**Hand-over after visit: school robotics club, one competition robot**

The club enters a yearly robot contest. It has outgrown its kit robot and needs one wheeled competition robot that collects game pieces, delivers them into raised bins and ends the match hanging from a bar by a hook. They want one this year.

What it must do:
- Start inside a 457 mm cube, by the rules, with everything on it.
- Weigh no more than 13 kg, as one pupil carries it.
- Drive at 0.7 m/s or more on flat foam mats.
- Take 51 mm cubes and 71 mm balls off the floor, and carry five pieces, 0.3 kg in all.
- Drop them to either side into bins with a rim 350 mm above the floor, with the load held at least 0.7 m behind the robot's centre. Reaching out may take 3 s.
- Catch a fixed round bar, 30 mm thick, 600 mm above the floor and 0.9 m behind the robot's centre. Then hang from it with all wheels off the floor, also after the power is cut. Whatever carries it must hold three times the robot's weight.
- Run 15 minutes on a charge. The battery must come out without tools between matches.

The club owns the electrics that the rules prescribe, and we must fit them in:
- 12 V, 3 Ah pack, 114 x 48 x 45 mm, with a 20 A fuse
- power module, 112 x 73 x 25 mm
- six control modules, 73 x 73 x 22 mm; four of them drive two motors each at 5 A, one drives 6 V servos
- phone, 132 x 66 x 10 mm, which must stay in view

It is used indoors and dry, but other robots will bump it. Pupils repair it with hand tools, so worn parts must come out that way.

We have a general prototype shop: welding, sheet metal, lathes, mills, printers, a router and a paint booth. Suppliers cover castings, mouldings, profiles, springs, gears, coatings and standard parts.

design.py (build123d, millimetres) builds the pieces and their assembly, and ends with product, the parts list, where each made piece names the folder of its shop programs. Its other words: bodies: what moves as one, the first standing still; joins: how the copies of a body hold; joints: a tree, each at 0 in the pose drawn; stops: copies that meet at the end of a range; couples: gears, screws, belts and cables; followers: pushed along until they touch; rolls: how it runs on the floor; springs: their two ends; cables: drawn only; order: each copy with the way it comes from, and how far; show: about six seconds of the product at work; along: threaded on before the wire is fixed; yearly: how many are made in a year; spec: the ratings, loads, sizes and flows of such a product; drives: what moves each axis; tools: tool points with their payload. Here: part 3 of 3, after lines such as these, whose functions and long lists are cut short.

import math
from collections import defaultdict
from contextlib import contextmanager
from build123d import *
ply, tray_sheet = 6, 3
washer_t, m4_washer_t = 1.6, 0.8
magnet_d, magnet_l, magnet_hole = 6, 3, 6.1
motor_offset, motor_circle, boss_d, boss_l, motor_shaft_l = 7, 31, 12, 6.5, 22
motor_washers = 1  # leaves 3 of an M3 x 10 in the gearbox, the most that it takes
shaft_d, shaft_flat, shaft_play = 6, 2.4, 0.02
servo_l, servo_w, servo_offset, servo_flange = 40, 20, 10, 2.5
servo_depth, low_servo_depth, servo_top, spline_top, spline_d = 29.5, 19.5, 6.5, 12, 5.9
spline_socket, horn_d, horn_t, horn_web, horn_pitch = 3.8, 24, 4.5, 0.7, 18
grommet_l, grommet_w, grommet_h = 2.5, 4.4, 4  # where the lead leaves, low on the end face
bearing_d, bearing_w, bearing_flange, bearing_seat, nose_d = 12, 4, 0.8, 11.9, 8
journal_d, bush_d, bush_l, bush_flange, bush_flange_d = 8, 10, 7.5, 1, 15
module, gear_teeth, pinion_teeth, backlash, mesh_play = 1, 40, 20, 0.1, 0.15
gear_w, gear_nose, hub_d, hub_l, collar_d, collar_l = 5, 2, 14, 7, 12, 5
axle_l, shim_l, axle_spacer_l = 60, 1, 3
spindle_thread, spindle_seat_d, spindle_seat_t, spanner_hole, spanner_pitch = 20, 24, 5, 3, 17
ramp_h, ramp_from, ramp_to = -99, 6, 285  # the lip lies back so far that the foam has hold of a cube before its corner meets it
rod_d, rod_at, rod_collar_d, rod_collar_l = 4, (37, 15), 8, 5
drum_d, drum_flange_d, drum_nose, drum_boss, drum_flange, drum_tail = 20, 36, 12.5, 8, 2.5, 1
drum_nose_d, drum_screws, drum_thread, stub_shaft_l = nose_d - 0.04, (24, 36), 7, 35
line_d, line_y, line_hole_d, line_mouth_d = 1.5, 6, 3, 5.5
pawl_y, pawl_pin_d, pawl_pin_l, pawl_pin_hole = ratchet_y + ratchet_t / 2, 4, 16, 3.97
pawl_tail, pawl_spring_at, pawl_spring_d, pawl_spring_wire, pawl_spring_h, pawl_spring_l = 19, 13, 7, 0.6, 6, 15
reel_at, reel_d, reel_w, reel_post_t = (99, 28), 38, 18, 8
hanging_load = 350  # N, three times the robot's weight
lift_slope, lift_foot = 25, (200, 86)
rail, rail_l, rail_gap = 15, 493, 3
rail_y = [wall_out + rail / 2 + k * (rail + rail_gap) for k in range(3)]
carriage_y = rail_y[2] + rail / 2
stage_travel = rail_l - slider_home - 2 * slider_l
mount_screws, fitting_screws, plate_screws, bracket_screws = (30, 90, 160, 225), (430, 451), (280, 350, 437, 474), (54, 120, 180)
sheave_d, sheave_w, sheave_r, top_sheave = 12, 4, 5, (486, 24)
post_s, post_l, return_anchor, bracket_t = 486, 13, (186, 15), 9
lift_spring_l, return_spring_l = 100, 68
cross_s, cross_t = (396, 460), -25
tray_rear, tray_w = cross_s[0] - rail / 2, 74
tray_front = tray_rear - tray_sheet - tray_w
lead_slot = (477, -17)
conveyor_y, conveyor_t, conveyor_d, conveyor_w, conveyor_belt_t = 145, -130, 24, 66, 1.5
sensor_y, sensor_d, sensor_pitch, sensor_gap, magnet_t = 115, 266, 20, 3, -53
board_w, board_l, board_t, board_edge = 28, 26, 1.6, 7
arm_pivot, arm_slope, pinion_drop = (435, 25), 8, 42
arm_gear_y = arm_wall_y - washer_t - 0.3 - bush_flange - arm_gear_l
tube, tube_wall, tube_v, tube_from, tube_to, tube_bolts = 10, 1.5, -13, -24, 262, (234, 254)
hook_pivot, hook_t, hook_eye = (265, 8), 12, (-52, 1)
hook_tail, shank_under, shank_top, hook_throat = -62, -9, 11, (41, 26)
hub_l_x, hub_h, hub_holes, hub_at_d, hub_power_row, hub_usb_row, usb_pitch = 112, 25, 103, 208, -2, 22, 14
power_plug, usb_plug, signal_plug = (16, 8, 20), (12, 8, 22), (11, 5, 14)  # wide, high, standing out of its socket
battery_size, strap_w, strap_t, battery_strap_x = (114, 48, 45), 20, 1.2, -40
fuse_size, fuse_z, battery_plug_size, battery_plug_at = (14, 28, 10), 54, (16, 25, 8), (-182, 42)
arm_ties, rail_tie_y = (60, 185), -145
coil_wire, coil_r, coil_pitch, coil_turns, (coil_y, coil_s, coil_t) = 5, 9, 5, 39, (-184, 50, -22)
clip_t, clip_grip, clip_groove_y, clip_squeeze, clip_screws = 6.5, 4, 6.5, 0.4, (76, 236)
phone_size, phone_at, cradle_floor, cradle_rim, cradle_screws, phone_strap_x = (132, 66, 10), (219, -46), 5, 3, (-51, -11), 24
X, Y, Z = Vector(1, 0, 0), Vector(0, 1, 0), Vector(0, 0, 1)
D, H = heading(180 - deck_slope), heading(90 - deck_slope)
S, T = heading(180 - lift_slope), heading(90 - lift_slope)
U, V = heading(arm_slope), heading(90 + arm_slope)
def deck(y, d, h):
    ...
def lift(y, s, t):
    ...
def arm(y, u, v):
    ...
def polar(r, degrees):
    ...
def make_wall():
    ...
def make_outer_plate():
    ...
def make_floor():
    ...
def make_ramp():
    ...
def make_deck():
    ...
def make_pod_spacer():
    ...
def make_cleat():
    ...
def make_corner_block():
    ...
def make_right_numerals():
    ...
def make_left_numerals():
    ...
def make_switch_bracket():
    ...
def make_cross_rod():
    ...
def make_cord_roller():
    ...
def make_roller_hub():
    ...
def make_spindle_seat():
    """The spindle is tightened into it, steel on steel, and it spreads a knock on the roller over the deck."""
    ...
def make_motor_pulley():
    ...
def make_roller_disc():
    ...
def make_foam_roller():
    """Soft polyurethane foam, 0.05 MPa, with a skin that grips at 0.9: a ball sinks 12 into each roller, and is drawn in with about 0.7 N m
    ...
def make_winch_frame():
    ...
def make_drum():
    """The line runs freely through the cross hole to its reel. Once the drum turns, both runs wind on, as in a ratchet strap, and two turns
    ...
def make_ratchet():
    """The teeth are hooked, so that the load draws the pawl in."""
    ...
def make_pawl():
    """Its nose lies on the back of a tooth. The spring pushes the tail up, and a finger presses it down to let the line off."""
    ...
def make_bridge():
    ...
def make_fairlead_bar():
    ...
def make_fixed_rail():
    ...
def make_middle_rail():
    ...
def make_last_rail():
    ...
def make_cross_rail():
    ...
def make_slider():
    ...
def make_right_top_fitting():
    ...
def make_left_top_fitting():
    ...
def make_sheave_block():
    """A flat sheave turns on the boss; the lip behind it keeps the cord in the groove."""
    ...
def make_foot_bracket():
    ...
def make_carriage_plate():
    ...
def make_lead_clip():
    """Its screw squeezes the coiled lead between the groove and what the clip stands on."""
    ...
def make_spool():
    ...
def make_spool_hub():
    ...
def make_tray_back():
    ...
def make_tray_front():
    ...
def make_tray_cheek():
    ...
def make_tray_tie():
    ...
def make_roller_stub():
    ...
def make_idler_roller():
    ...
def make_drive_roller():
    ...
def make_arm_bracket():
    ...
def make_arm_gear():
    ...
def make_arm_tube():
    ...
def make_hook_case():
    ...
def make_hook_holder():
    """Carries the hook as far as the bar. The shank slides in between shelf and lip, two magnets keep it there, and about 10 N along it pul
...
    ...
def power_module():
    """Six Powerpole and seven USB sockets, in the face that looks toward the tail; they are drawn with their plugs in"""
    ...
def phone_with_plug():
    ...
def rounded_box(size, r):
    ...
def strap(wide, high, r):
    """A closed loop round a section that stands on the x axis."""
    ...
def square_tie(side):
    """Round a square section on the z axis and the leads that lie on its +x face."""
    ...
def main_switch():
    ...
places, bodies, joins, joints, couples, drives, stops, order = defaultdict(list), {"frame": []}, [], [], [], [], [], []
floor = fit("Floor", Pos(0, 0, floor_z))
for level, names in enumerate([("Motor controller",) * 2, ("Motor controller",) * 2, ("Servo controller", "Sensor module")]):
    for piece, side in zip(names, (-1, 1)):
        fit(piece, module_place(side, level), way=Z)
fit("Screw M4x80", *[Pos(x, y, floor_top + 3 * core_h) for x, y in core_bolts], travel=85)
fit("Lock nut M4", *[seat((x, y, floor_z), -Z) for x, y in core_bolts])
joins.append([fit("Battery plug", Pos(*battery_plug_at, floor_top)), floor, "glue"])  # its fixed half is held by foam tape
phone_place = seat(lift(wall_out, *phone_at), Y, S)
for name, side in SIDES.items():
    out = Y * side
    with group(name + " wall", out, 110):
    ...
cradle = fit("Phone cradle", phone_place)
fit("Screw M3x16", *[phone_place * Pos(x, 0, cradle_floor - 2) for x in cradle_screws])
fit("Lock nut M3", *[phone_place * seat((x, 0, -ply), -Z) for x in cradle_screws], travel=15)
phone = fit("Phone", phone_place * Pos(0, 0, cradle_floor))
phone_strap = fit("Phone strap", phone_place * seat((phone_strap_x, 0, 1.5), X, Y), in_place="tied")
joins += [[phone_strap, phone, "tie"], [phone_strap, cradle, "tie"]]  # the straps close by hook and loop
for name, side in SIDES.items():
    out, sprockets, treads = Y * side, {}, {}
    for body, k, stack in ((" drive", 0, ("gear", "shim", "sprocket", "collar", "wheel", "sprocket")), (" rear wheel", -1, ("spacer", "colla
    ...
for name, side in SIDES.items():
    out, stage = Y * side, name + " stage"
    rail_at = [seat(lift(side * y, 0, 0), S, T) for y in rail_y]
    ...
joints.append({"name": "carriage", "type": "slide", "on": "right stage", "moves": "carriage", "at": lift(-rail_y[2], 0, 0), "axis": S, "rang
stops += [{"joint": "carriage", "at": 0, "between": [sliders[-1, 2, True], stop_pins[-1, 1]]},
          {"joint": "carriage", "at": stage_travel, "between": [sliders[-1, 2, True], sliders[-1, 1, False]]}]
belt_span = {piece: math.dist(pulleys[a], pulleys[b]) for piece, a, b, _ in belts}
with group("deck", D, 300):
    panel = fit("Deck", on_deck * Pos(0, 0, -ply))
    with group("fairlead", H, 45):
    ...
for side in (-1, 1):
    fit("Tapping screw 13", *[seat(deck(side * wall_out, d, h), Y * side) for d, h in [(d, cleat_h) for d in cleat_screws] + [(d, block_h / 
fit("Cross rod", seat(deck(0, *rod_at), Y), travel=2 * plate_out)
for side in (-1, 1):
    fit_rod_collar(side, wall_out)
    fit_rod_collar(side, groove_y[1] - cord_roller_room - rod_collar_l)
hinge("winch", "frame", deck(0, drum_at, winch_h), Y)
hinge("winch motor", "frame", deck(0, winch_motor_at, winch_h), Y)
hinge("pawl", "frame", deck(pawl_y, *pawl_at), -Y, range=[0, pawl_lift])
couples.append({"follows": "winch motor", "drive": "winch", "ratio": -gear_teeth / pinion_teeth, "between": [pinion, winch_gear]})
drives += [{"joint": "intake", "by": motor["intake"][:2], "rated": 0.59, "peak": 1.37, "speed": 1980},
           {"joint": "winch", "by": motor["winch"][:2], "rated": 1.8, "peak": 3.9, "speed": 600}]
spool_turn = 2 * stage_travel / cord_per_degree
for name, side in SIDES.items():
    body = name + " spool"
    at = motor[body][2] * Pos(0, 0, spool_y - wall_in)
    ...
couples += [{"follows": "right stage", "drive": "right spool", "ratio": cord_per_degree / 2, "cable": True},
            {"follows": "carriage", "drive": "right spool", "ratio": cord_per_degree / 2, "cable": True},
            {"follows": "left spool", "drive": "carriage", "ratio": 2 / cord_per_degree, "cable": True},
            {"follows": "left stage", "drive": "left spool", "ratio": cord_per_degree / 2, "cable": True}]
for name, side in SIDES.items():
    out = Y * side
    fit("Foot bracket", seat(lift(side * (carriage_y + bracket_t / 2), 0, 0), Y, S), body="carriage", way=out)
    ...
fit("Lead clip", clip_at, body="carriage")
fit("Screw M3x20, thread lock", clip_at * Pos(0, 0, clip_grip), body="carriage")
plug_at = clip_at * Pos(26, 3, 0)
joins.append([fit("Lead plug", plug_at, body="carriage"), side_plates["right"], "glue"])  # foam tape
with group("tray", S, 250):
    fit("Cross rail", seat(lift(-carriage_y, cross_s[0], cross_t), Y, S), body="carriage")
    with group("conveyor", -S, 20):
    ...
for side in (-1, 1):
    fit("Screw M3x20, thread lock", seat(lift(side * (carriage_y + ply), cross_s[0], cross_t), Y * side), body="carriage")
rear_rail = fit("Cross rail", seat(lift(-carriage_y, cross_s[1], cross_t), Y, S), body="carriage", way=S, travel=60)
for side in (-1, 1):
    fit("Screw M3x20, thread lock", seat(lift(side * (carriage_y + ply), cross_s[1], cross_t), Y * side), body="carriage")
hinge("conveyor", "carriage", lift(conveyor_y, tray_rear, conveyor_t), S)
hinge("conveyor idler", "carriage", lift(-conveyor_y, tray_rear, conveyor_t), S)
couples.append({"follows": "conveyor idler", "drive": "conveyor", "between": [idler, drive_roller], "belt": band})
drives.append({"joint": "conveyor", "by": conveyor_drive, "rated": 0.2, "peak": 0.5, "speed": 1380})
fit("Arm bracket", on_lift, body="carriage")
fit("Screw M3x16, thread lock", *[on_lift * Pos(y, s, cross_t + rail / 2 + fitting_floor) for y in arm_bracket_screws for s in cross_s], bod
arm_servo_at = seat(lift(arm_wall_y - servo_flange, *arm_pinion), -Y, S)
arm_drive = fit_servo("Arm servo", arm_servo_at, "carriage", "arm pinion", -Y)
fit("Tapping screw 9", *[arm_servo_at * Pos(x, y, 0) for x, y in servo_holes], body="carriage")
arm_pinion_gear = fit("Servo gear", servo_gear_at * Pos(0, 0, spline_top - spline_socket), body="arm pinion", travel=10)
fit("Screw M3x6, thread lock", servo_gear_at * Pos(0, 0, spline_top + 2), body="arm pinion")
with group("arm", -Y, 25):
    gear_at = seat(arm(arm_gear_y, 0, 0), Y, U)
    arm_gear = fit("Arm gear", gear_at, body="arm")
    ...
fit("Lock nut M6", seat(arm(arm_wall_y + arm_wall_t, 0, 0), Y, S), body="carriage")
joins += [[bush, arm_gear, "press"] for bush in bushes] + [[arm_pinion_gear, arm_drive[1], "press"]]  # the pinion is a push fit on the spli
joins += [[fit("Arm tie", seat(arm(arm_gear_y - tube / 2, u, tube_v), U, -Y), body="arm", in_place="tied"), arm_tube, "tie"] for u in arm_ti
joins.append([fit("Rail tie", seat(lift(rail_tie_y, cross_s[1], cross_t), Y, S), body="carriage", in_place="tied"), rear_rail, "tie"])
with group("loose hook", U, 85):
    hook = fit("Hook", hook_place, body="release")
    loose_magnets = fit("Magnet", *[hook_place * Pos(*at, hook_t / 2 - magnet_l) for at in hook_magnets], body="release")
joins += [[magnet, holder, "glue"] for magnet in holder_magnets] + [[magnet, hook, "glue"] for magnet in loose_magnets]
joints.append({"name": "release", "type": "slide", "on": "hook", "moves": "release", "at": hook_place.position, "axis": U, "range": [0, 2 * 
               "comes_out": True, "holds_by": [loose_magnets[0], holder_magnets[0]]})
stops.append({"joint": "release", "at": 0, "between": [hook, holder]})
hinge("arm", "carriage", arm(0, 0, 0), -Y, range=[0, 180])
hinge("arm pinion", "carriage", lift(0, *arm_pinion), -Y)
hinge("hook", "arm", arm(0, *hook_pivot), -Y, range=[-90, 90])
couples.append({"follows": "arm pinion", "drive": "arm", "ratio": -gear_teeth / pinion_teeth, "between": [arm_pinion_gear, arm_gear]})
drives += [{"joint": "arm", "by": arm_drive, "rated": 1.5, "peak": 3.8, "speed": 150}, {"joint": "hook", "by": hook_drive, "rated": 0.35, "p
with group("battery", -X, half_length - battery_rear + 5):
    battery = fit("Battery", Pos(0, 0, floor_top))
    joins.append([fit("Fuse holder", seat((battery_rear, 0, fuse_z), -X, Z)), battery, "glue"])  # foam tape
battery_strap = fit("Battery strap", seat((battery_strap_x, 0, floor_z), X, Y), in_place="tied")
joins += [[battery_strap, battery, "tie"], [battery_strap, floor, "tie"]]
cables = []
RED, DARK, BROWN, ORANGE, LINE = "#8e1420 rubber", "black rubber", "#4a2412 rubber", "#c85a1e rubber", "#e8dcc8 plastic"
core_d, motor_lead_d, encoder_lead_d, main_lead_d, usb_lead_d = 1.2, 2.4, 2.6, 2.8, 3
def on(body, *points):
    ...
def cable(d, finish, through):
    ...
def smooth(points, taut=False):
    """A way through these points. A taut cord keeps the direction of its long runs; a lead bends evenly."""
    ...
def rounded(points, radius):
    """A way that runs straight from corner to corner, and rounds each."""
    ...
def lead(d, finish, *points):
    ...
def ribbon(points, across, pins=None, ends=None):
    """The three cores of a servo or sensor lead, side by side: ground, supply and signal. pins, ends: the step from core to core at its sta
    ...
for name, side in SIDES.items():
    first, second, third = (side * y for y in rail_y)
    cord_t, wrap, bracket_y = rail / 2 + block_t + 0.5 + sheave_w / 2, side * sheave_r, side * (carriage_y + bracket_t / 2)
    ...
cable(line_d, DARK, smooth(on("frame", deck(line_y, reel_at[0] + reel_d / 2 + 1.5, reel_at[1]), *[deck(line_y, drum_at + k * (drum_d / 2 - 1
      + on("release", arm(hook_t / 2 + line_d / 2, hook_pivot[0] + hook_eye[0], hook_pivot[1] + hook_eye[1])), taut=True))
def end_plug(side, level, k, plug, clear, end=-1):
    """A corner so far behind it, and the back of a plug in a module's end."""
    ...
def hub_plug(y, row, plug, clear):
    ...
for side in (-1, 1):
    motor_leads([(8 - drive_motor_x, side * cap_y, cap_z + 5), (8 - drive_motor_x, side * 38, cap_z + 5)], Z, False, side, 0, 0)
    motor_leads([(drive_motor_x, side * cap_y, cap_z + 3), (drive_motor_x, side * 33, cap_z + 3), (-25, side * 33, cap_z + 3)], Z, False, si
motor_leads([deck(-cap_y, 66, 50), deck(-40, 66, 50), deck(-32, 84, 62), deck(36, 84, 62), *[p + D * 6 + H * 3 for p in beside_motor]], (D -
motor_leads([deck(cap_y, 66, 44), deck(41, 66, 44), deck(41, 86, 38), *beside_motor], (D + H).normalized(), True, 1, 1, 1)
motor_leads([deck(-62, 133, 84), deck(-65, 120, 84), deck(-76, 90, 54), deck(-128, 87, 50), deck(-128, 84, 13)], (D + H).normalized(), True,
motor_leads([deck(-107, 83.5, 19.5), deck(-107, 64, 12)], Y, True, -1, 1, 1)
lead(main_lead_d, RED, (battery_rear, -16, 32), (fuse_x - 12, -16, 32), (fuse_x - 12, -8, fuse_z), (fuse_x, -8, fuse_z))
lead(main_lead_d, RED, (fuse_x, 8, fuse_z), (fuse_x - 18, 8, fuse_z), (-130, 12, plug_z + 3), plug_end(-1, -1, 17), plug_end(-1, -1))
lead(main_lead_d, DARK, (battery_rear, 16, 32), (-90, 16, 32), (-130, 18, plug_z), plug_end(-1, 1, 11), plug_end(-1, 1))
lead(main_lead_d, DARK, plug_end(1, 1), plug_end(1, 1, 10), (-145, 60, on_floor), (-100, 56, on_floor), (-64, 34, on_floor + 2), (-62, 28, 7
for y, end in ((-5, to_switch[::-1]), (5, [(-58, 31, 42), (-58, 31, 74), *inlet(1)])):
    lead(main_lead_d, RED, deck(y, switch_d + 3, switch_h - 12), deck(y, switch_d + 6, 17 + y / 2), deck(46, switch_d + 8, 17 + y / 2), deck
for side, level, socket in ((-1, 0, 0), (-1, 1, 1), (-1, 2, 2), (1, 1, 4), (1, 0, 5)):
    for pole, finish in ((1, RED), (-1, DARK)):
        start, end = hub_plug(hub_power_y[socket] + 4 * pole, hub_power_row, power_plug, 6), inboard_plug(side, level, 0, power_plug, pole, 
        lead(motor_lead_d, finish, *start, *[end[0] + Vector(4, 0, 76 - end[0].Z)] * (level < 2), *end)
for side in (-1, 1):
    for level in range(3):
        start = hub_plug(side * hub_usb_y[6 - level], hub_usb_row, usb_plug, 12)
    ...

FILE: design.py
phone_plug = [(phone_place * Pos(phone_size[0] / 2 + 5, y, cradle_floor + phone_size[2] / 2)).position for y in (-16, -30)]
lead(usb_lead_d, DARK, *phone_plug, (-100, 70, 116), (-100, 8, 88), *hub_plug(0, hub_usb_row, usb_plug, 18)[::-1])
for side, k in ((-1, 0), (1, 1)):
    pins = [deck(side * sensor_y, sensor_d - 2, ramp_h - ply - sensor_gap - board_t - h) for h in (0, 14)]
    end = end_plug(1, 2, k, signal_plug, 8, end=1)
    ribbon(on("frame", *pins, pins[1] + Y * (80 - pins[1].Y) if side < 0 else pins[1] + Vector(12, -4, -16), (-48, end[0].Y, 106), *end), (Y + Z * 0.3).normalized(), pins=Y * -2.5)

# The coiled lead is clamped twice under the fixed rail and once on the carriage plate, so that no plug feels its pull.
under_rail = lambda s: lift(-rail_y[0] - clip_groove_y, s, (clip_squeeze - rail - coil_wire) / 2)
on_plate = lambda s, t=-clip_groove_y: lift(-carriage_y - ply - (coil_wire - clip_squeeze) / 2, s, t)
coil = [lift(coil_y + y, coil_s + k * coil_pitch / 4, coil_t + t) for k, (y, t) in enumerate(polar(coil_r, 90 + 90 * k) for k in range(4 * coil_turns + 1))]
third = len(coil) // 3
fixed_tail = on("frame", *end_plug(-1, 2, 2, signal_plug, 17, end=1)[::-1], (-32, -126, 108), (-58, -160, 136), under_rail(clip_screws[1] + 52), under_rail(coil_s), coil[0])
moving_tail = on("carriage", coil[-1], on_plate(coil_s + coil_turns * coil_pitch + 1, -9), on_plate(plate_screws[0] - 18), on_plate(plate_screws[0] + 15))
cable(coil_wire, DARK, rounded(fixed_tail, 3.2 * coil_wire) + smooth(on("frame", *coil[:third]) + on("right stage", *coil[third:-third]) + on("carriage", *coil[-third:]))[1:-1] + rounded(moving_tail, 3.2 * coil_wire))

# The hook servo's lead crosses to the arm on the arm's axis, so that its length stays the same as the arm swings.
grommet = lambda place, depth: [(place * Pos(-servo_offset - servo_l / 2 - grommet_l - clear, 0, 0.5 + grommet_h / 2 - depth)).position for clear in (9, 0)]
along_arm = on("arm", arm(-50, 12, -2), *[arm(arm_gear_y - tube - 0.7, u, tube_v) for u in (40, 198)], *grommet(hook_servo_at, low_servo_depth))
for k, (run, across) in enumerate(((on("carriage", lift(-118, 470, -13), lift(-84, 420, -12), lift(-52, 386, -7), lift(-38, 388, -5), lift(-38, 414, -5), lift(-52, 426, 10), lift(-54, *arm_pivot)) + along_arm, V),
                                   (on("carriage", lift(-60, 476, -22), lift(-20, 484, -20), lift(32, 484, -14), lift(33, 416, 0), *grommet(arm_servo_at, servo_depth)), T),
                                   (on("carriage", lift(40, 474, -27), lift(76, 470, -40), lift(96, 430, -90), *grommet(conveyor_servo_at, servo_depth)), T))):
    y, t = -(carriage_y + ply + 3), 3 * core_d * (1 - k)
    outlet = [(plug_at * Pos(x, -t, 3)).position for x in (11, 22)]
    ribbon(on("carriage", *outlet, lift(y, 375, -8 + t), lift(y, 420, -12 + t), lift(y, 455, -13 + t), lift(y, lead_slot[0], lead_slot[1] + t), lift(y + 22, lead_slot[0], lead_slot[1] + t),
              *[lift(rail_tie_y + dy, cross_s[1] + rail / 2 + 0.7, cross_t + t) for dy in (-14, 10)]) + run, T, ends=across * core_d)


def copies(piece, shape):
    return [place * shape for place in places[piece]]


if __name__ == "__main__":
    assembly = Compound(children=[
        *copies("Wall", make_wall()),  # Wall
        *copies("Outer plate", make_outer_plate()),  # Outer plate
        *copies("Floor", make_floor()),  # Floor
        *copies("Ramp", make_ramp()),  # Ramp
        *copies("Deck", make_deck()),  # Deck
        *copies("Carriage plate", make_carriage_plate()),  # Carriage plate
        *copies("Hook", make_hook()),  # Hook
        *copies("Right numerals", make_right_numerals()),  # Right numerals
        *copies("Left numerals", make_left_numerals()),  # Left numerals
        *copies("Cleat", make_cleat()),  # Cleat
        *copies("Corner block", make_corner_block()),  # Corner block
        *copies("Switch bracket", make_switch_bracket()),  # Switch bracket
        *copies("Bridge", make_bridge()),  # Bridge
        *copies("Roller disc", make_roller_disc()),  # Roller disc
        *copies("Spool", make_spool()),  # Spool
        *copies("Right top fitting", make_right_top_fitting()),  # Right top fitting
        *copies("Left top fitting", make_left_top_fitting()),  # Left top fitting
        *copies("Sheave block", make_sheave_block()),  # Sheave block
        *copies("Foot bracket", make_foot_bracket()),  # Foot bracket
        *copies("Lead clip", make_lead_clip()),  # Lead clip
        *copies("Arm bracket", make_arm_bracket()),  # Arm bracket
        *copies("Hook case", make_hook_case()),  # Hook case
        *copies("Hook holder", make_hook_holder()),  # Hook holder
        *copies("Winch frame", make_winch_frame()),  # Winch frame
        *copies("Phone cradle", make_phone_cradle()),  # Phone cradle
        *copies("Fixed rail", make_fixed_rail()),  # Fixed rail
        *copies("Middle rail", make_middle_rail()),  # Middle rail
        *copies("Last rail", make_last_rail()),  # Last rail
        *copies("Cross rail", make_cross_rail()),  # Cross rail
        *copies("Arm tube", make_arm_tube()),  # Arm tube
        *copies("Pod spacer", make_pod_spacer()),  # Pod spacer
        *copies("Tray tie", make_tray_tie()),  # Tray tie
        *copies("Roller stub", make_roller_stub()),  # Roller stub
        *copies("Fairlead bar", make_fairlead_bar()),  # Fairlead bar
        *copies("Spool hub", make_spool_hub()),  # Spool hub
        *copies("Roller hub", make_roller_hub()),  # Roller hub
        *copies("Spindle seat", make_spindle_seat()),  # Spindle seat
        *copies("Motor pulley", make_motor_pulley()),  # Motor pulley
        *copies("Drum", make_drum()),  # Drum
        *copies("Arm gear", make_arm_gear()),  # Arm gear
        *copies("Ratchet", make_ratchet()),  # Ratchet
        *copies("Pawl", make_pawl()),  # Pawl
        *copies("Cross rod", make_cross_rod()),  # Cross rod
        *copies("Slider", make_slider()),  # Slider
        *copies("Idler roller", make_idler_roller()),  # Idler roller
        *copies("Drive roller", make_drive_roller()),  # Drive roller
        *copies("Cord roller", make_cord_roller()),  # Cord roller
        *copies("Tray back", make_tray_back()),  # Tray back
        *copies("Tray cheek", make_tray_cheek()),  # Tray cheek
        *copies("Tray front", make_tray_front()),  # Tray front
        *copies("Foam roller", make_foam_roller()),  # Foam roller
        *copies("Home sensor board", make_home_sensor_board()),  # Home sensor board
        *copies("Lock nut M3", nut(3, 5.5, 2.4, 4)),  # Lock nut M3
        *copies("Lock nut M4", nut(4, 7, 3.2, 5)),  # Lock nut M4
        *copies("Lock nut M6", nut(6, 10, 5.2, 7)),  # Lock nut M6
        *copies("Washer M6", ring(6.4, 12, washer_t)),  # Washer M6
        *copies("Washer M4", ring(4.3, 9, m4_washer_t)),  # Washer M4
        *copies("Pawl pin", dowel(pawl_pin_d, pawl_pin_l)),  # Pawl pin
        *copies("Magnet", ring(0, magnet_d, magnet_l)),  # Magnet
        *copies("Roller spindle", shoulder_screw(80)),  # Roller spindle
        *copies("Arm spindle", shoulder_screw(20)),  # Arm spindle
        *copies("Bush", flanged(journal_d + 0.02, bush_d + 0.04, bush_l, bush_flange_d, bush_flange)),  # Bush
        *copies("Board spacer", ring(3.2, 6, sensor_gap)),  # Board spacer
        *copies("Rod collar", shaft_collar(rod_d + 0.02, rod_collar_d, rod_collar_l, 2.5)),  # Rod collar
        *copies("Spring post", ring(3.2, 6, post_l)),  # Spring post
        *copies("Bearing outer ring", bearing_outer()),  # Bearing outer ring
        *copies("Bearing inner ring", bearing_inner()),  # Bearing inner ring
        *copies("Sheave", sheave_outer()),  # Sheave
        *copies("Sheave inner ring", ring(3, 5.3, sheave_w)),  # Sheave inner ring
        *copies("Gearmotor", gearmotor()),  # Gearmotor
        *copies("Winch gearmotor", gearmotor()),  # Winch gearmotor
        *copies("Intake gearmotor", gearmotor()),  # Intake gearmotor
        *copies("Intake encoder cap", encoder_cap()),  # Intake encoder cap
        *copies("Intake gearmotor shaft", motor_shaft()),  # Intake gearmotor shaft
        *copies("Encoder cap", encoder_cap()),  # Encoder cap
        *copies("Gearmotor shaft", motor_shaft()),  # Gearmotor shaft
        *copies("Arm servo", servo(servo_depth)),  # Arm servo
        *copies("Arm servo spline", servo_spline()),  # Arm servo spline
        *copies("Conveyor servo", servo(servo_depth)),  # Conveyor servo
        *copies("Conveyor servo spline", servo_spline()),  # Conveyor servo spline
        *copies("Low servo", servo(low_servo_depth)),  # Low servo
        *copies("Low servo spline", servo_spline()),  # Low servo spline
        *copies("Servo horn", servo_horn()),  # Servo horn
        *copies("Servo gear", servo_gear()),  # Servo gear
        *copies("Motor gear", hub_gear(gear_teeth)),  # Motor gear
        *copies("Axle gear", d_bore_gear()),  # Axle gear
        *copies("Winch pinion", hub_gear(pinion_teeth)),  # Winch pinion
        *copies("Winch gear", hub_mount_gear()),  # Winch gear
        *copies("Axle", d_shaft(axle_l)),  # Axle
        *copies("Winch stub", d_shaft(stub_shaft_l)),  # Winch stub
        *copies("Collar", shaft_collar(shaft_d, collar_d, collar_l, 3)),  # Collar
        *copies("Axle shim", ring(shaft_d + 0.1, nose_d, shim_l)),  # Axle shim
        *copies("Axle spacer", ring(shaft_d + 0.1, nose_d, axle_spacer_l)),  # Axle spacer
        *copies("Line reel", line_reel()),  # Line reel
        *copies("Omni hub", omni_hub()),  # Omni hub
        *copies("Omni rollers", omni_rollers_row()),  # Omni rollers
        *copies("Centre wheel", centre_wheel()),  # Centre wheel
        *copies("Tyre", tyre()),  # Tyre
        *copies("Sprocket", sprocket()),  # Sprocket
        *copies("Chain", chain()),  # Chain
        *copies("Short belt", round_belt(belt_span["Short belt"])),  # Short belt
        *copies("Top belt", round_belt(belt_span["Top belt"])),  # Top belt
        *copies("Roller belt", round_belt(belt_span["Roller belt"])),  # Roller belt
        *copies("Crossed belt", round_belt(belt_span["Crossed belt"], crossed=True)),  # Crossed belt
        *copies("Conveyor belt", conveyor_belt()),  # Conveyor belt
        *copies("Pawl spring", ring(pawl_spring_d - 2 * pawl_spring_wire, pawl_spring_d, pawl_spring_l)),  # Pawl spring
        *copies("Lift spring", extension_spring(lift_spring_l)),  # Lift spring
        *copies("Return spring", extension_spring(return_spring_l)),  # Return spring
        *copies("Battery", rounded_box(battery_size, 5)),  # Battery
        *copies("Fuse holder", rounded_box(fuse_size, 2)),  # Fuse holder
        *copies("Battery plug", rounded_box(battery_plug_size, 1)),  # Battery plug
        *copies("Battery strap", strap(battery_size[1], battery_size[2] + ply, 0.05)),  # Battery strap
        *copies("Phone strap", strap(phone_size[1], phone_size[2] + cradle_floor - 1.5, 0.05)),  # Phone strap
        *copies("Phone", phone_with_plug()),  # Phone
        *copies("Power module", power_module()),  # Power module
        *copies("Motor controller", core_module([power_plug] * 3, [signal_plug, signal_plug, usb_plug])),  # Motor controller
        *copies("Servo controller", core_module([power_plug, None, usb_plug], [None, None, signal_plug], end=1)),  # Servo controller
        *copies("Sensor module", core_module([None, None, usb_plug], [signal_plug] * 2, end=1)),  # Sensor module
        *copies("Main switch", main_switch()),  # Main switch
        *copies("Arm tie", square_tie(tube)),  # Arm tie
        *copies("Rail tie", square_tie(rail)),  # Rail tie
        *copies("Lead plug", rounded_box((22, 14, 8), 1)),  # Lead plug
        *copies("Motor screw", motor_screw()),  # Motor screw
        *copies("Screw M3x6, thread lock", screw("ISO7380", 3, 6)),  # Screw M3x6, thread lock
        *copies("Screw M3x8, thread lock", screw("ISO7380", 3, 8)),  # Screw M3x8, thread lock
        *copies("Screw M3x10", screw("ISO7380", 3, 10)),  # Screw M3x10
        *copies("Screw M3x16", screw("ISO7380", 3, 16)),  # Screw M3x16
        *copies("Screw M3x16, nylon patch", screw("ISO7380", 3, 16)),  # Screw M3x16, nylon patch
        *copies("Screw M3x16, thread lock", screw("ISO7380", 3, 16)),  # Screw M3x16, thread lock
        *copies("Screw M3x20, thread lock", screw("ISO7380", 3, 20)),  # Screw M3x20, thread lock
        *copies("Screw M3x25", screw("ISO7380", 3, 25)),  # Screw M3x25
        *copies("Screw M4x10, nylon patch", screw("ISO7380", 4, 10)),  # Screw M4x10, nylon patch
        *copies("Screw M4x16", screw("ISO7380", 4, 16)),  # Screw M4x16
        *copies("Screw M4x16, thread lock", screw("ISO7380", 4, 16)),  # Screw M4x16, thread lock
        *copies("Screw M4x16, nylon patch", screw("ISO7380", 4, 16)),  # Screw M4x16, nylon patch

        *copies("Screw M4x20", screw("ISO7380", 4, 20)),  # Screw M4x20
        *copies("Screw M4x80", screw("ISO4762", 4, 80)),  # Screw M4x80
        *copies("Black screw M3x30", screw("ISO7380", 3, 30)),  # Black screw M3x30
        *copies("Countersunk screw M3x14, thread lock", screw("ISO10642", 3, 14)),  # Countersunk screw M3x14, thread lock
        *copies("Countersunk screw M3x8, nylon patch", screw("ISO10642", 3, 8)),  # Countersunk screw M3x8, nylon patch
        *copies("Countersunk screw M4x40", screw("ISO10642", 4, 40)),  # Countersunk screw M4x40
        *copies("Set screw M2.5x3, thread lock", screw("ISO4026", 2.5, 3)),  # Set screw M2.5x3, thread lock
        *copies("Set screw M3x4, thread lock", screw("ISO4026", 3, 4)),  # Set screw M3x4, thread lock
        *copies("Set screw M3x10, thread lock", screw("ISO4026", 3, 10)),  # Set screw M3x10, thread lock
        *copies("Drive pin, thread lock", screw("ISO4026", 3, 10)),  # Drive pin, thread lock
        *copies("Stop pin, thread lock", screw("ISO4026", 3, 10)),  # Stop pin, thread lock
        *copies("Set screw M4x6, nylon patch", screw("ISO4026", 4, 6)),  # Set screw M4x6, nylon patch
        *copies("Tapping screw 9", screw("TAPPING", 2.9, 9.5)),  # Tapping screw 9
        *copies("Tapping screw 13", screw("TAPPING", 2.9, 13)),  # Tapping screw 13
        *copies("Tapping screw 19", screw("TAPPING", 2.9, 19)),  # Tapping screw 19
    ])

WOOD, GOLD, BLACK, WHITE = "beech", "#b9812f plastic", "black plastic", "#e6dfda plastic"
GEARMOTOR = "37 mm DC gear motor 12 V 5.5 A stall, 50:1, 200 rpm, 0.98 N m, with Hall encoder and suppression capacitors"
INTAKE_MOTOR = "37 mm DC gear motor 12 V 5.5 A stall, 30:1, 330 rpm, 0.59 N m, with Hall encoder and suppression capacitors"
ARM_SERVO = "standard servo 6 V, 360 degrees, 2 N m, with potentiometer"
LOW_SERVO = "low-profile servo 6 V, 180 degrees, 0.9 N m, with potentiometer"
CONVEYOR_SERVO = "continuous-rotation servo 6 V, 230 rpm, 0.5 N m"
BEARING, SHEAVE = "flanged ball bearing MF126 6 x 12 x 4", "V-groove ball bearing V623 3 x 12 x 4"
OMNI, WHEEL = "double omni wheel 76 mm, 6 mm D-bore", "rubber-tyred wheel 76 x 14, 6 mm D-bore"


def thread(d, pitch, start, end, male=False):
    return {"male": male, "d": d, "pitch": pitch, "from": start, "to": end}


MOTOR_THREADS = [thread(3, 0.5, [x - motor_offset, y, 0], [x - motor_offset, y, -5]) for x, y in (polar(motor_circle / 2, a) for a in range(30, 360, 60))]
HORN_THREADS = [thread(3, 0.5, [x, y, horn_t], [x, y, 0]) for x, y in (polar(horn_pitch / 2, a) for a in range(0, 360, 90))]
SPLINE_THREAD = [thread(3, 0.5, [0, 0, spline_top], [0, 0, spline_top - 8])]
SPINDLE_THREAD = [thread(6, 1, [0, 0, 0], [0, 0, -spindle_thread], male=True)]
HUB_THREAD = [thread(3, 0.5, [hub_d / 2, 0, gear_w + hub_l / 2], [shaft_d / 2, 0, gear_w + hub_l / 2])]


def made(material, finish, *names):
    return {name: {"folder": name.lower().replace(" ", "_"), "material": material, "finish": finish} for name in names}


def bought(name, material, finish, grams, **more):
    return {"bought": name, "material": material, "finish": finish, "grams": grams, **more}


product = {
    "name": "Wheeled competition robot with lift, intake and hook",
    "yearly": 1,
    "pieces": {
        **made("plywood", WOOD, "Wall", "Outer plate", "Floor", "Ramp", "Deck", "Carriage plate", "Hook"),
        **made("PLA", GOLD, "Right numerals", "Left numerals", "Cleat", "Corner block", "Switch bracket", "Bridge", "Roller disc", "Right top fitting", "Left top fitting", "Sheave block", "Foot bracket", "Lead clip", "Arm bracket"),
        **made("PETG", GOLD, "Spool"),
        **made("PETG", BLACK, "Hook case", "Hook holder", "Winch frame", "Phone cradle"),
        **made("aluminium 6063-T6", "aluminium", "Fixed rail", "Middle rail", "Last rail", "Cross rail"),
        **made("aluminium 6061-T6", "aluminium", "Arm tube", "Tray tie", "Roller stub", "Fairlead bar", "Spool hub", "Roller hub", "Motor pulley"),
        **made("aluminium 6061-T6", "black anodised", "Pod spacer"),
        **made("aluminium 7075-T6", "aluminium", "Arm gear"),
        **made("aluminium 7075-T6", "black anodised", "Drum", "Ratchet", "Pawl"),
        **made("free-cutting steel 11SMnPb30", "steel", "Spindle seat"),
        **made("hardened shaft steel", "steel", "Cross rod"),
        **made("acetal (POM)", WHITE, "Slider", "Idler roller", "Drive roller", "Cord roller"),
        **made("PC", WHITE, "Tray back", "Tray cheek"),
        **made("PC", "#4a4644 plastic", "Tray front"),
        **made("foam", "#b98a2e plastic", "Foam roller"),
        **made("FR4", "green plastic", "Home sensor board"),
        "Lock nut M3": {"bought": "ISO10511 M3"},
        "Lock nut M4": {"bought": "ISO10511 M4"},
        "Lock nut M6": {"bought": "ISO7040 M6"},
        "Washer M6": {"bought": "ISO7089 M6"},
        "Washer M4": {"bought": "ISO7089 M4"},
        "Pawl pin": {"bought": "ISO2338 4x16"},
        "Magnet": {"bought": "MAGNET 6x3"},
        "Roller spindle": bought("long-thread shoulder screw 8 x 80, M6 x 20", "steel", "steel", 40, threads=SPINDLE_THREAD),
        "Arm spindle": bought("long-thread shoulder screw 8 x 20, M6 x 20", "steel", "steel", 16, threads=SPINDLE_THREAD),
        "Bush": bought("flanged wrapped bush 8 x 10 x 7.5, PTFE-lined, flange 15 x 1", "steel", "steel", 2),
        "Board spacer": bought("nylon spacer 3.2 x 6 x 3", "PA6", WHITE, 0.1),
        "Rod collar": bought("shaft collar DIN 705 A, 4 x 8 x 5", "steel", "blackened steel", 1.4, threads=[thread(2.5, 0.45, [rod_collar_d / 2, 0, rod_collar_l / 2], [rod_d / 2, 0, rod_collar_l / 2])]),
        "Spring post": bought("aluminium spacer 3.2 x 6 x 13", "aluminium", "aluminium", 0.7),
        "Bearing outer ring": bought(BEARING, "steel", "steel", 1.3),
        "Bearing inner ring": bought(BEARING, "steel", "steel", 0.6),
        "Sheave": bought(SHEAVE, "steel", "steel", 1.8),
        "Sheave inner ring": bought(SHEAVE, "steel", "steel", 0.4),
        "Gearmotor": bought(GEARMOTOR, "steel", "#9b9b98 paint", 285, threads=MOTOR_THREADS),
        "Winch gearmotor": bought(GEARMOTOR, "steel", "#3c3a39 paint", 285, threads=MOTOR_THREADS),
        "Intake gearmotor": bought(INTAKE_MOTOR, "steel", "#3c3a39 paint", 285, threads=MOTOR_THREADS),
        "Intake encoder cap": bought(INTAKE_MOTOR, "ABS", BLACK, 15),
        "Intake gearmotor shaft": bought(INTAKE_MOTOR, "steel", "steel", 10),
        "Encoder cap": bought(GEARMOTOR, "ABS", BLACK, 15),
        "Gearmotor shaft": bought(GEARMOTOR, "steel", "steel", 10),
        "Arm servo": bought(ARM_SERVO, "PA6", BLACK, 58),
        "Arm servo spline": bought(ARM_SERVO, "steel", "steel", 2, threads=SPLINE_THREAD),
        "Conveyor servo": bought(CONVEYOR_SERVO, "PA6", BLACK, 56),
        "Conveyor servo spline": bought(CONVEYOR_SERVO, "steel", "steel", 2, threads=SPLINE_THREAD),
        "Low servo": bought(LOW_SERVO, "PA6", BLACK, 43),
        "Low servo spline": bought(LOW_SERVO, "steel", "steel", 2, threads=SPLINE_THREAD),
        "Servo horn": bought("round servo horn 24 mm, 25-tooth spline", "aluminium", "black paint", 5, threads=HORN_THREADS),
        "Servo gear": bought("servo gear, module 1, 20 teeth, 25-tooth spline", "brass", "brass", 18),
        "Motor gear": bought("hardened steel spur gear, module 1, 40 teeth, 6 mm bore, with hub", "steel", "blackened steel", 55, threads=HUB_THREAD),
        "Axle gear": bought("hardened steel spur gear, module 1, 40 teeth, 6 mm D-bore", "steel", "blackened steel", 48),
        "Winch pinion": bought("hardened steel spur gear, module 1, 20 teeth, 6 mm bore, with hub", "steel", "blackened steel", 18, threads=HUB_THREAD),
        "Winch gear": bought("hardened steel spur gear, module 1, 40 teeth, 8 mm bore, four holes on a 16 circle", "steel", "blackened steel", 45),
        "Axle": bought("ground D-shaft 6 x 60", "stainless steel", "blackened steel", 13),
        "Winch stub": bought("ground D-shaft 6 x 35", "stainless steel", "blackened steel", 7),
        "Collar": bought("shaft collar 6 x 12 x 5", "steel", "steel", 3, threads=[thread(3, 0.5, [collar_d / 2, 0, collar_l / 2], [shaft_d / 2, 0, collar_l / 2])]),
        "Axle shim": bought("shaft spacer 6 x 8 x 1", "aluminium", "aluminium", 0.1),
        "Axle spacer": bought("shaft spacer 6 x 8 x 3", "aluminium", "aluminium", 0.2),
        "Line reel": bought("spring-return cord reel, 2 N, for 2.4 m of 1.5 mm line", "ABS", BLACK, 28, threads=[thread(4, 0.7, [0, 0, reel_w / 2], [0, 0, reel_w / 2 - 10])]),
        "Omni hub": bought(OMNI, "PA6", "#c9c6c2 plastic", 75),
        "Omni rollers": bought(OMNI, "rubber", "black rubber", 24),
        "Centre wheel": bought(WHEEL, "PA6", BLACK, 28),
        "Tyre": bought(WHEEL, "rubber", "black rubber", 24),
        "Sprocket": bought("ANSI 25 sprocket, 16 teeth, 6 mm D-bore", "steel", "steel", 26),
        "Chain": bought("ANSI 25 roller chain, 68 links, with joining link", "steel", "blackened steel", 60),
        "Short belt": bought("endless polyurethane round belt 4 x 165", "TPU", "black rubber", 2.5),
        "Top belt": bought("endless polyurethane round belt 4 x 225", "TPU", "black rubber", 3.5),
        "Roller belt": bought("endless polyurethane round belt 4 x 285", "TPU", "black rubber", 4.5),
        "Crossed belt": bought("endless polyurethane round belt 4 x 330", "TPU", "black rubber", 5),
        "Conveyor belt": bought("endless cleated belt 66 x 640, stretched 2%", "rubber", "#7a4526 rubber", 70),
        "Pawl spring": bought("compression spring 7 x 0.6, 20 free, 0.8 N/mm", "spring steel", "steel", 0.4),
        "Lift spring": bought("extension spring 8 x 1.1, 78 free, 0.8 N/mm, with eyes", "spring steel", "chrome", 10),
        "Return spring": bought("extension spring 8 x 0.9, 42 free, 0.63 N/mm, with eyes", "spring steel", "chrome", 4),
        "Battery": bought("NiMH battery pack 12 V 3 Ah", "ABS", BLACK, 590),
        "Fuse holder": bought("in-line holder with 20 A blade fuse", "PVC", "yellow plastic", 10),
        "Battery plug": bought("keyed two-pole Powerpole connector 30 A", "PC", "red plastic", 8),
        "Battery strap": bought("hook-and-loop strap 20 x 250", "fabric", BLACK, 4),
        "Phone strap": bought("hook-and-loop strap 20 x 220", "fabric", BLACK, 4),
        "Phone": bought("Android phone, robot controller with Wi-Fi Direct", "PC", BLACK, 145),
        "Power module": bought("core power distribution module 12 V 20 A with USB hub", "ABS", BLACK, 150),
        "Motor controller": bought("core motor controller, 2 channels 12 V 5 A, encoder inputs", "ABS", BLACK, 85),
        "Servo controller": bought("core servo controller, 6 channels 6 V 5 A", "ABS", BLACK, 75),
        "Sensor module": bought("core device interface module 5 V", "ABS", BLACK, 70),
        "Main switch": bought("main rocker switch 12 V 20 A in its housing", "PA6", BLACK, 20),
        "Arm tie": bought("cable tie 3 x 100", "PA6", BLACK, 0.3),
        "Rail tie": bought("cable tie 3 x 100", "PA6", BLACK, 0.3),
        "Lead plug": bought("servo lead splitter, five-pole plug to three sockets", "PA6", BLACK, 4),
        "Motor screw": bought("button head screw M3 x 10 with captive spring and flat washers", "steel", "zinc steel", 0.9, threads=[thread(3, 0.5, [0, 0, 0], [0, 0, motor_washers - 10], male=True)]),
        "Screw M3x6, thread lock": {"bought": "ISO7380 M3x6"},
        "Screw M3x8, thread lock": {"bought": "ISO7380 M3x8"},
        "Screw M3x10": {"bought": "ISO7380 M3x10", "finish": "zinc steel"},
        "Screw M3x16": {"bought": "ISO7380 M3x16"},
        "Screw M3x16, nylon patch": {"bought": "ISO7380 M3x16"},
        "Screw M3x16, thread lock": {"bought": "ISO7380 M3x16"},
        "Screw M3x20, thread lock": {"bought": "ISO7380 M3x20"},
        "Screw M3x25": {"bought": "ISO7380 M3x25", "finish": "zinc steel"},
        "Screw M4x10, nylon patch": {"bought": "ISO7380 M4x10"},
        "Screw M4x16": {"bought": "ISO7380 M4x16", "finish": "zinc steel"},
        "Screw M4x16, thread lock": {"bought": "ISO7380 M4x16", "finish": "zinc steel"},
        "Screw M4x16, nylon patch": {"bought": "ISO7380 M4x16"},
        "Screw M4x20": {"bought": "ISO7380 M4x20"},
        "Screw M4x80": {"bought": "ISO4762 M4x80"},
        "Black screw M3x30": {"bought": "ISO7380 M3x30", "finish": "blackened steel"},
        "Countersunk screw M3x14, thread lock": {"bought": "ISO10642 M3x14"},
        "Countersunk screw M3x8, nylon patch": {"bought": "ISO10642 M3x8"},
        "Countersunk screw M4x40": {"bought": "ISO10642 M4x40"},
        "Set screw M2.5x3, thread lock": {"bought": "ISO4026 M2.5x3"},
        "Set screw M3x4, thread lock": {"bought": "ISO4026 M3x4"},
        "Set screw M3x10, thread lock": {"bought": "ISO4026 M3x10"},
        "Drive pin, thread lock": {"bought": "ISO4026 M3x10"},  # set screws that stand out as pins: these turn the conveyor roller, the next stop the slides
        "Stop pin, thread lock": {"bought": "ISO4026 M3x10"},
        "Set screw M4x6, nylon patch": {"bought": "ISO4026 M4x6"},
        "Tapping screw 9": {"bought": "TAPPING 2.9x9.5"},
        "Tapping screw 13": {"bought": "TAPPING 2.9x13"},
        "Tapping screw 19": {"bought": "TAPPING 2.9x19"},
    },
    "bodies": bodies,
    "joins": joins,
    "joints": joints,
    "stops": stops,
    "couples": couples,
    "followers": [{"joint": "pawl", "between": [pawl, ratchet], "toward": -1}],
    "springs": [{"copy": pawl_spring, "from": ["frame", pawl_spring_foot], "to": ["pawl", pawl_spring_foot + H * pawl_spring_l]}],
    "drives": drives,  # speeds are those with no load; a servo's lasting torque is taken as 40% of its stall torque
    "rolls": {"along": X, "driven_by": "right drive",
              "wheels": [[body, *[name for name in bodies[body] if name.startswith(("Tyre", "Omni rollers"))]] for body in bodies if body.endswith(("drive", "wheel"))]},
    "tools": [{"on": "Conveyor belt-1", "at": lift(0, tray_front + tray_w / 2, conveyor_t + conveyor_d / 2 + conveyor_belt_t), "payload_kg": 0.3},
              {"on": holder, "at": arm(0, hook_pivot[0] + hook_eye[0], hook_pivot[1] + hook_eye[1]), "payload_kg": 0.2}],  # the pull of the reel on the line
    "cables": cables,
    "order": order,
    # The robot drives with the lift home. With it out and the tray full, the centre of mass is 44 inside the rear axle: it would tip at 2.4 m/s2, and the controller allows 1.
    "show": [{"move": {"right drive": 360, "left drive": 360, "intake": 1500}, "seconds": 1},  # collect
             {"move": {"right spool": spool_turn}, "seconds": 1.4},  # reach out
             {"move": {"conveyor": 1080, "arm": 140, "hook": -60}, "seconds": 1},  # unload, and reach over the bar
             {"move": {"hook": 180 - lift_slope - arm_slope - 140}, "seconds": 0.3},  # lower the hook behind it, in line with the slides
             {"move": {"right spool": 0, "release": 2 * stage_travel}, "seconds": 1.4},  # the lift comes home, and leaves the hook on the bar
             {"move": {"winch": 900, "release": 2 * stage_travel - 2.5 * math.pi * (drum_d + line_d)}, "seconds": 1.5}],  # haul in
    # Hanging, the robot swings until its centre of mass is in line with the line. That then turns 70 degrees round the upper fairlead bar, which so bears 1.2 times its pull.
    "spec": {"grams": 11500,
             "volts": 12, "size": [453, None, None], "run_hours": 0.25,
             "loads": [{"on": hook, "newtons": hanging_load, "way": U, "at": arm(0, hook_pivot[0] + hook_throat[0], hook_pivot[1] + hook_throat[1])},
                       {"on": "Drum-1", "newtons": hanging_load, "way": D}, {"on": "Fairlead bar-2", "newtons": 1.2 * hanging_load, "way": H - D * 0.7}]},
}
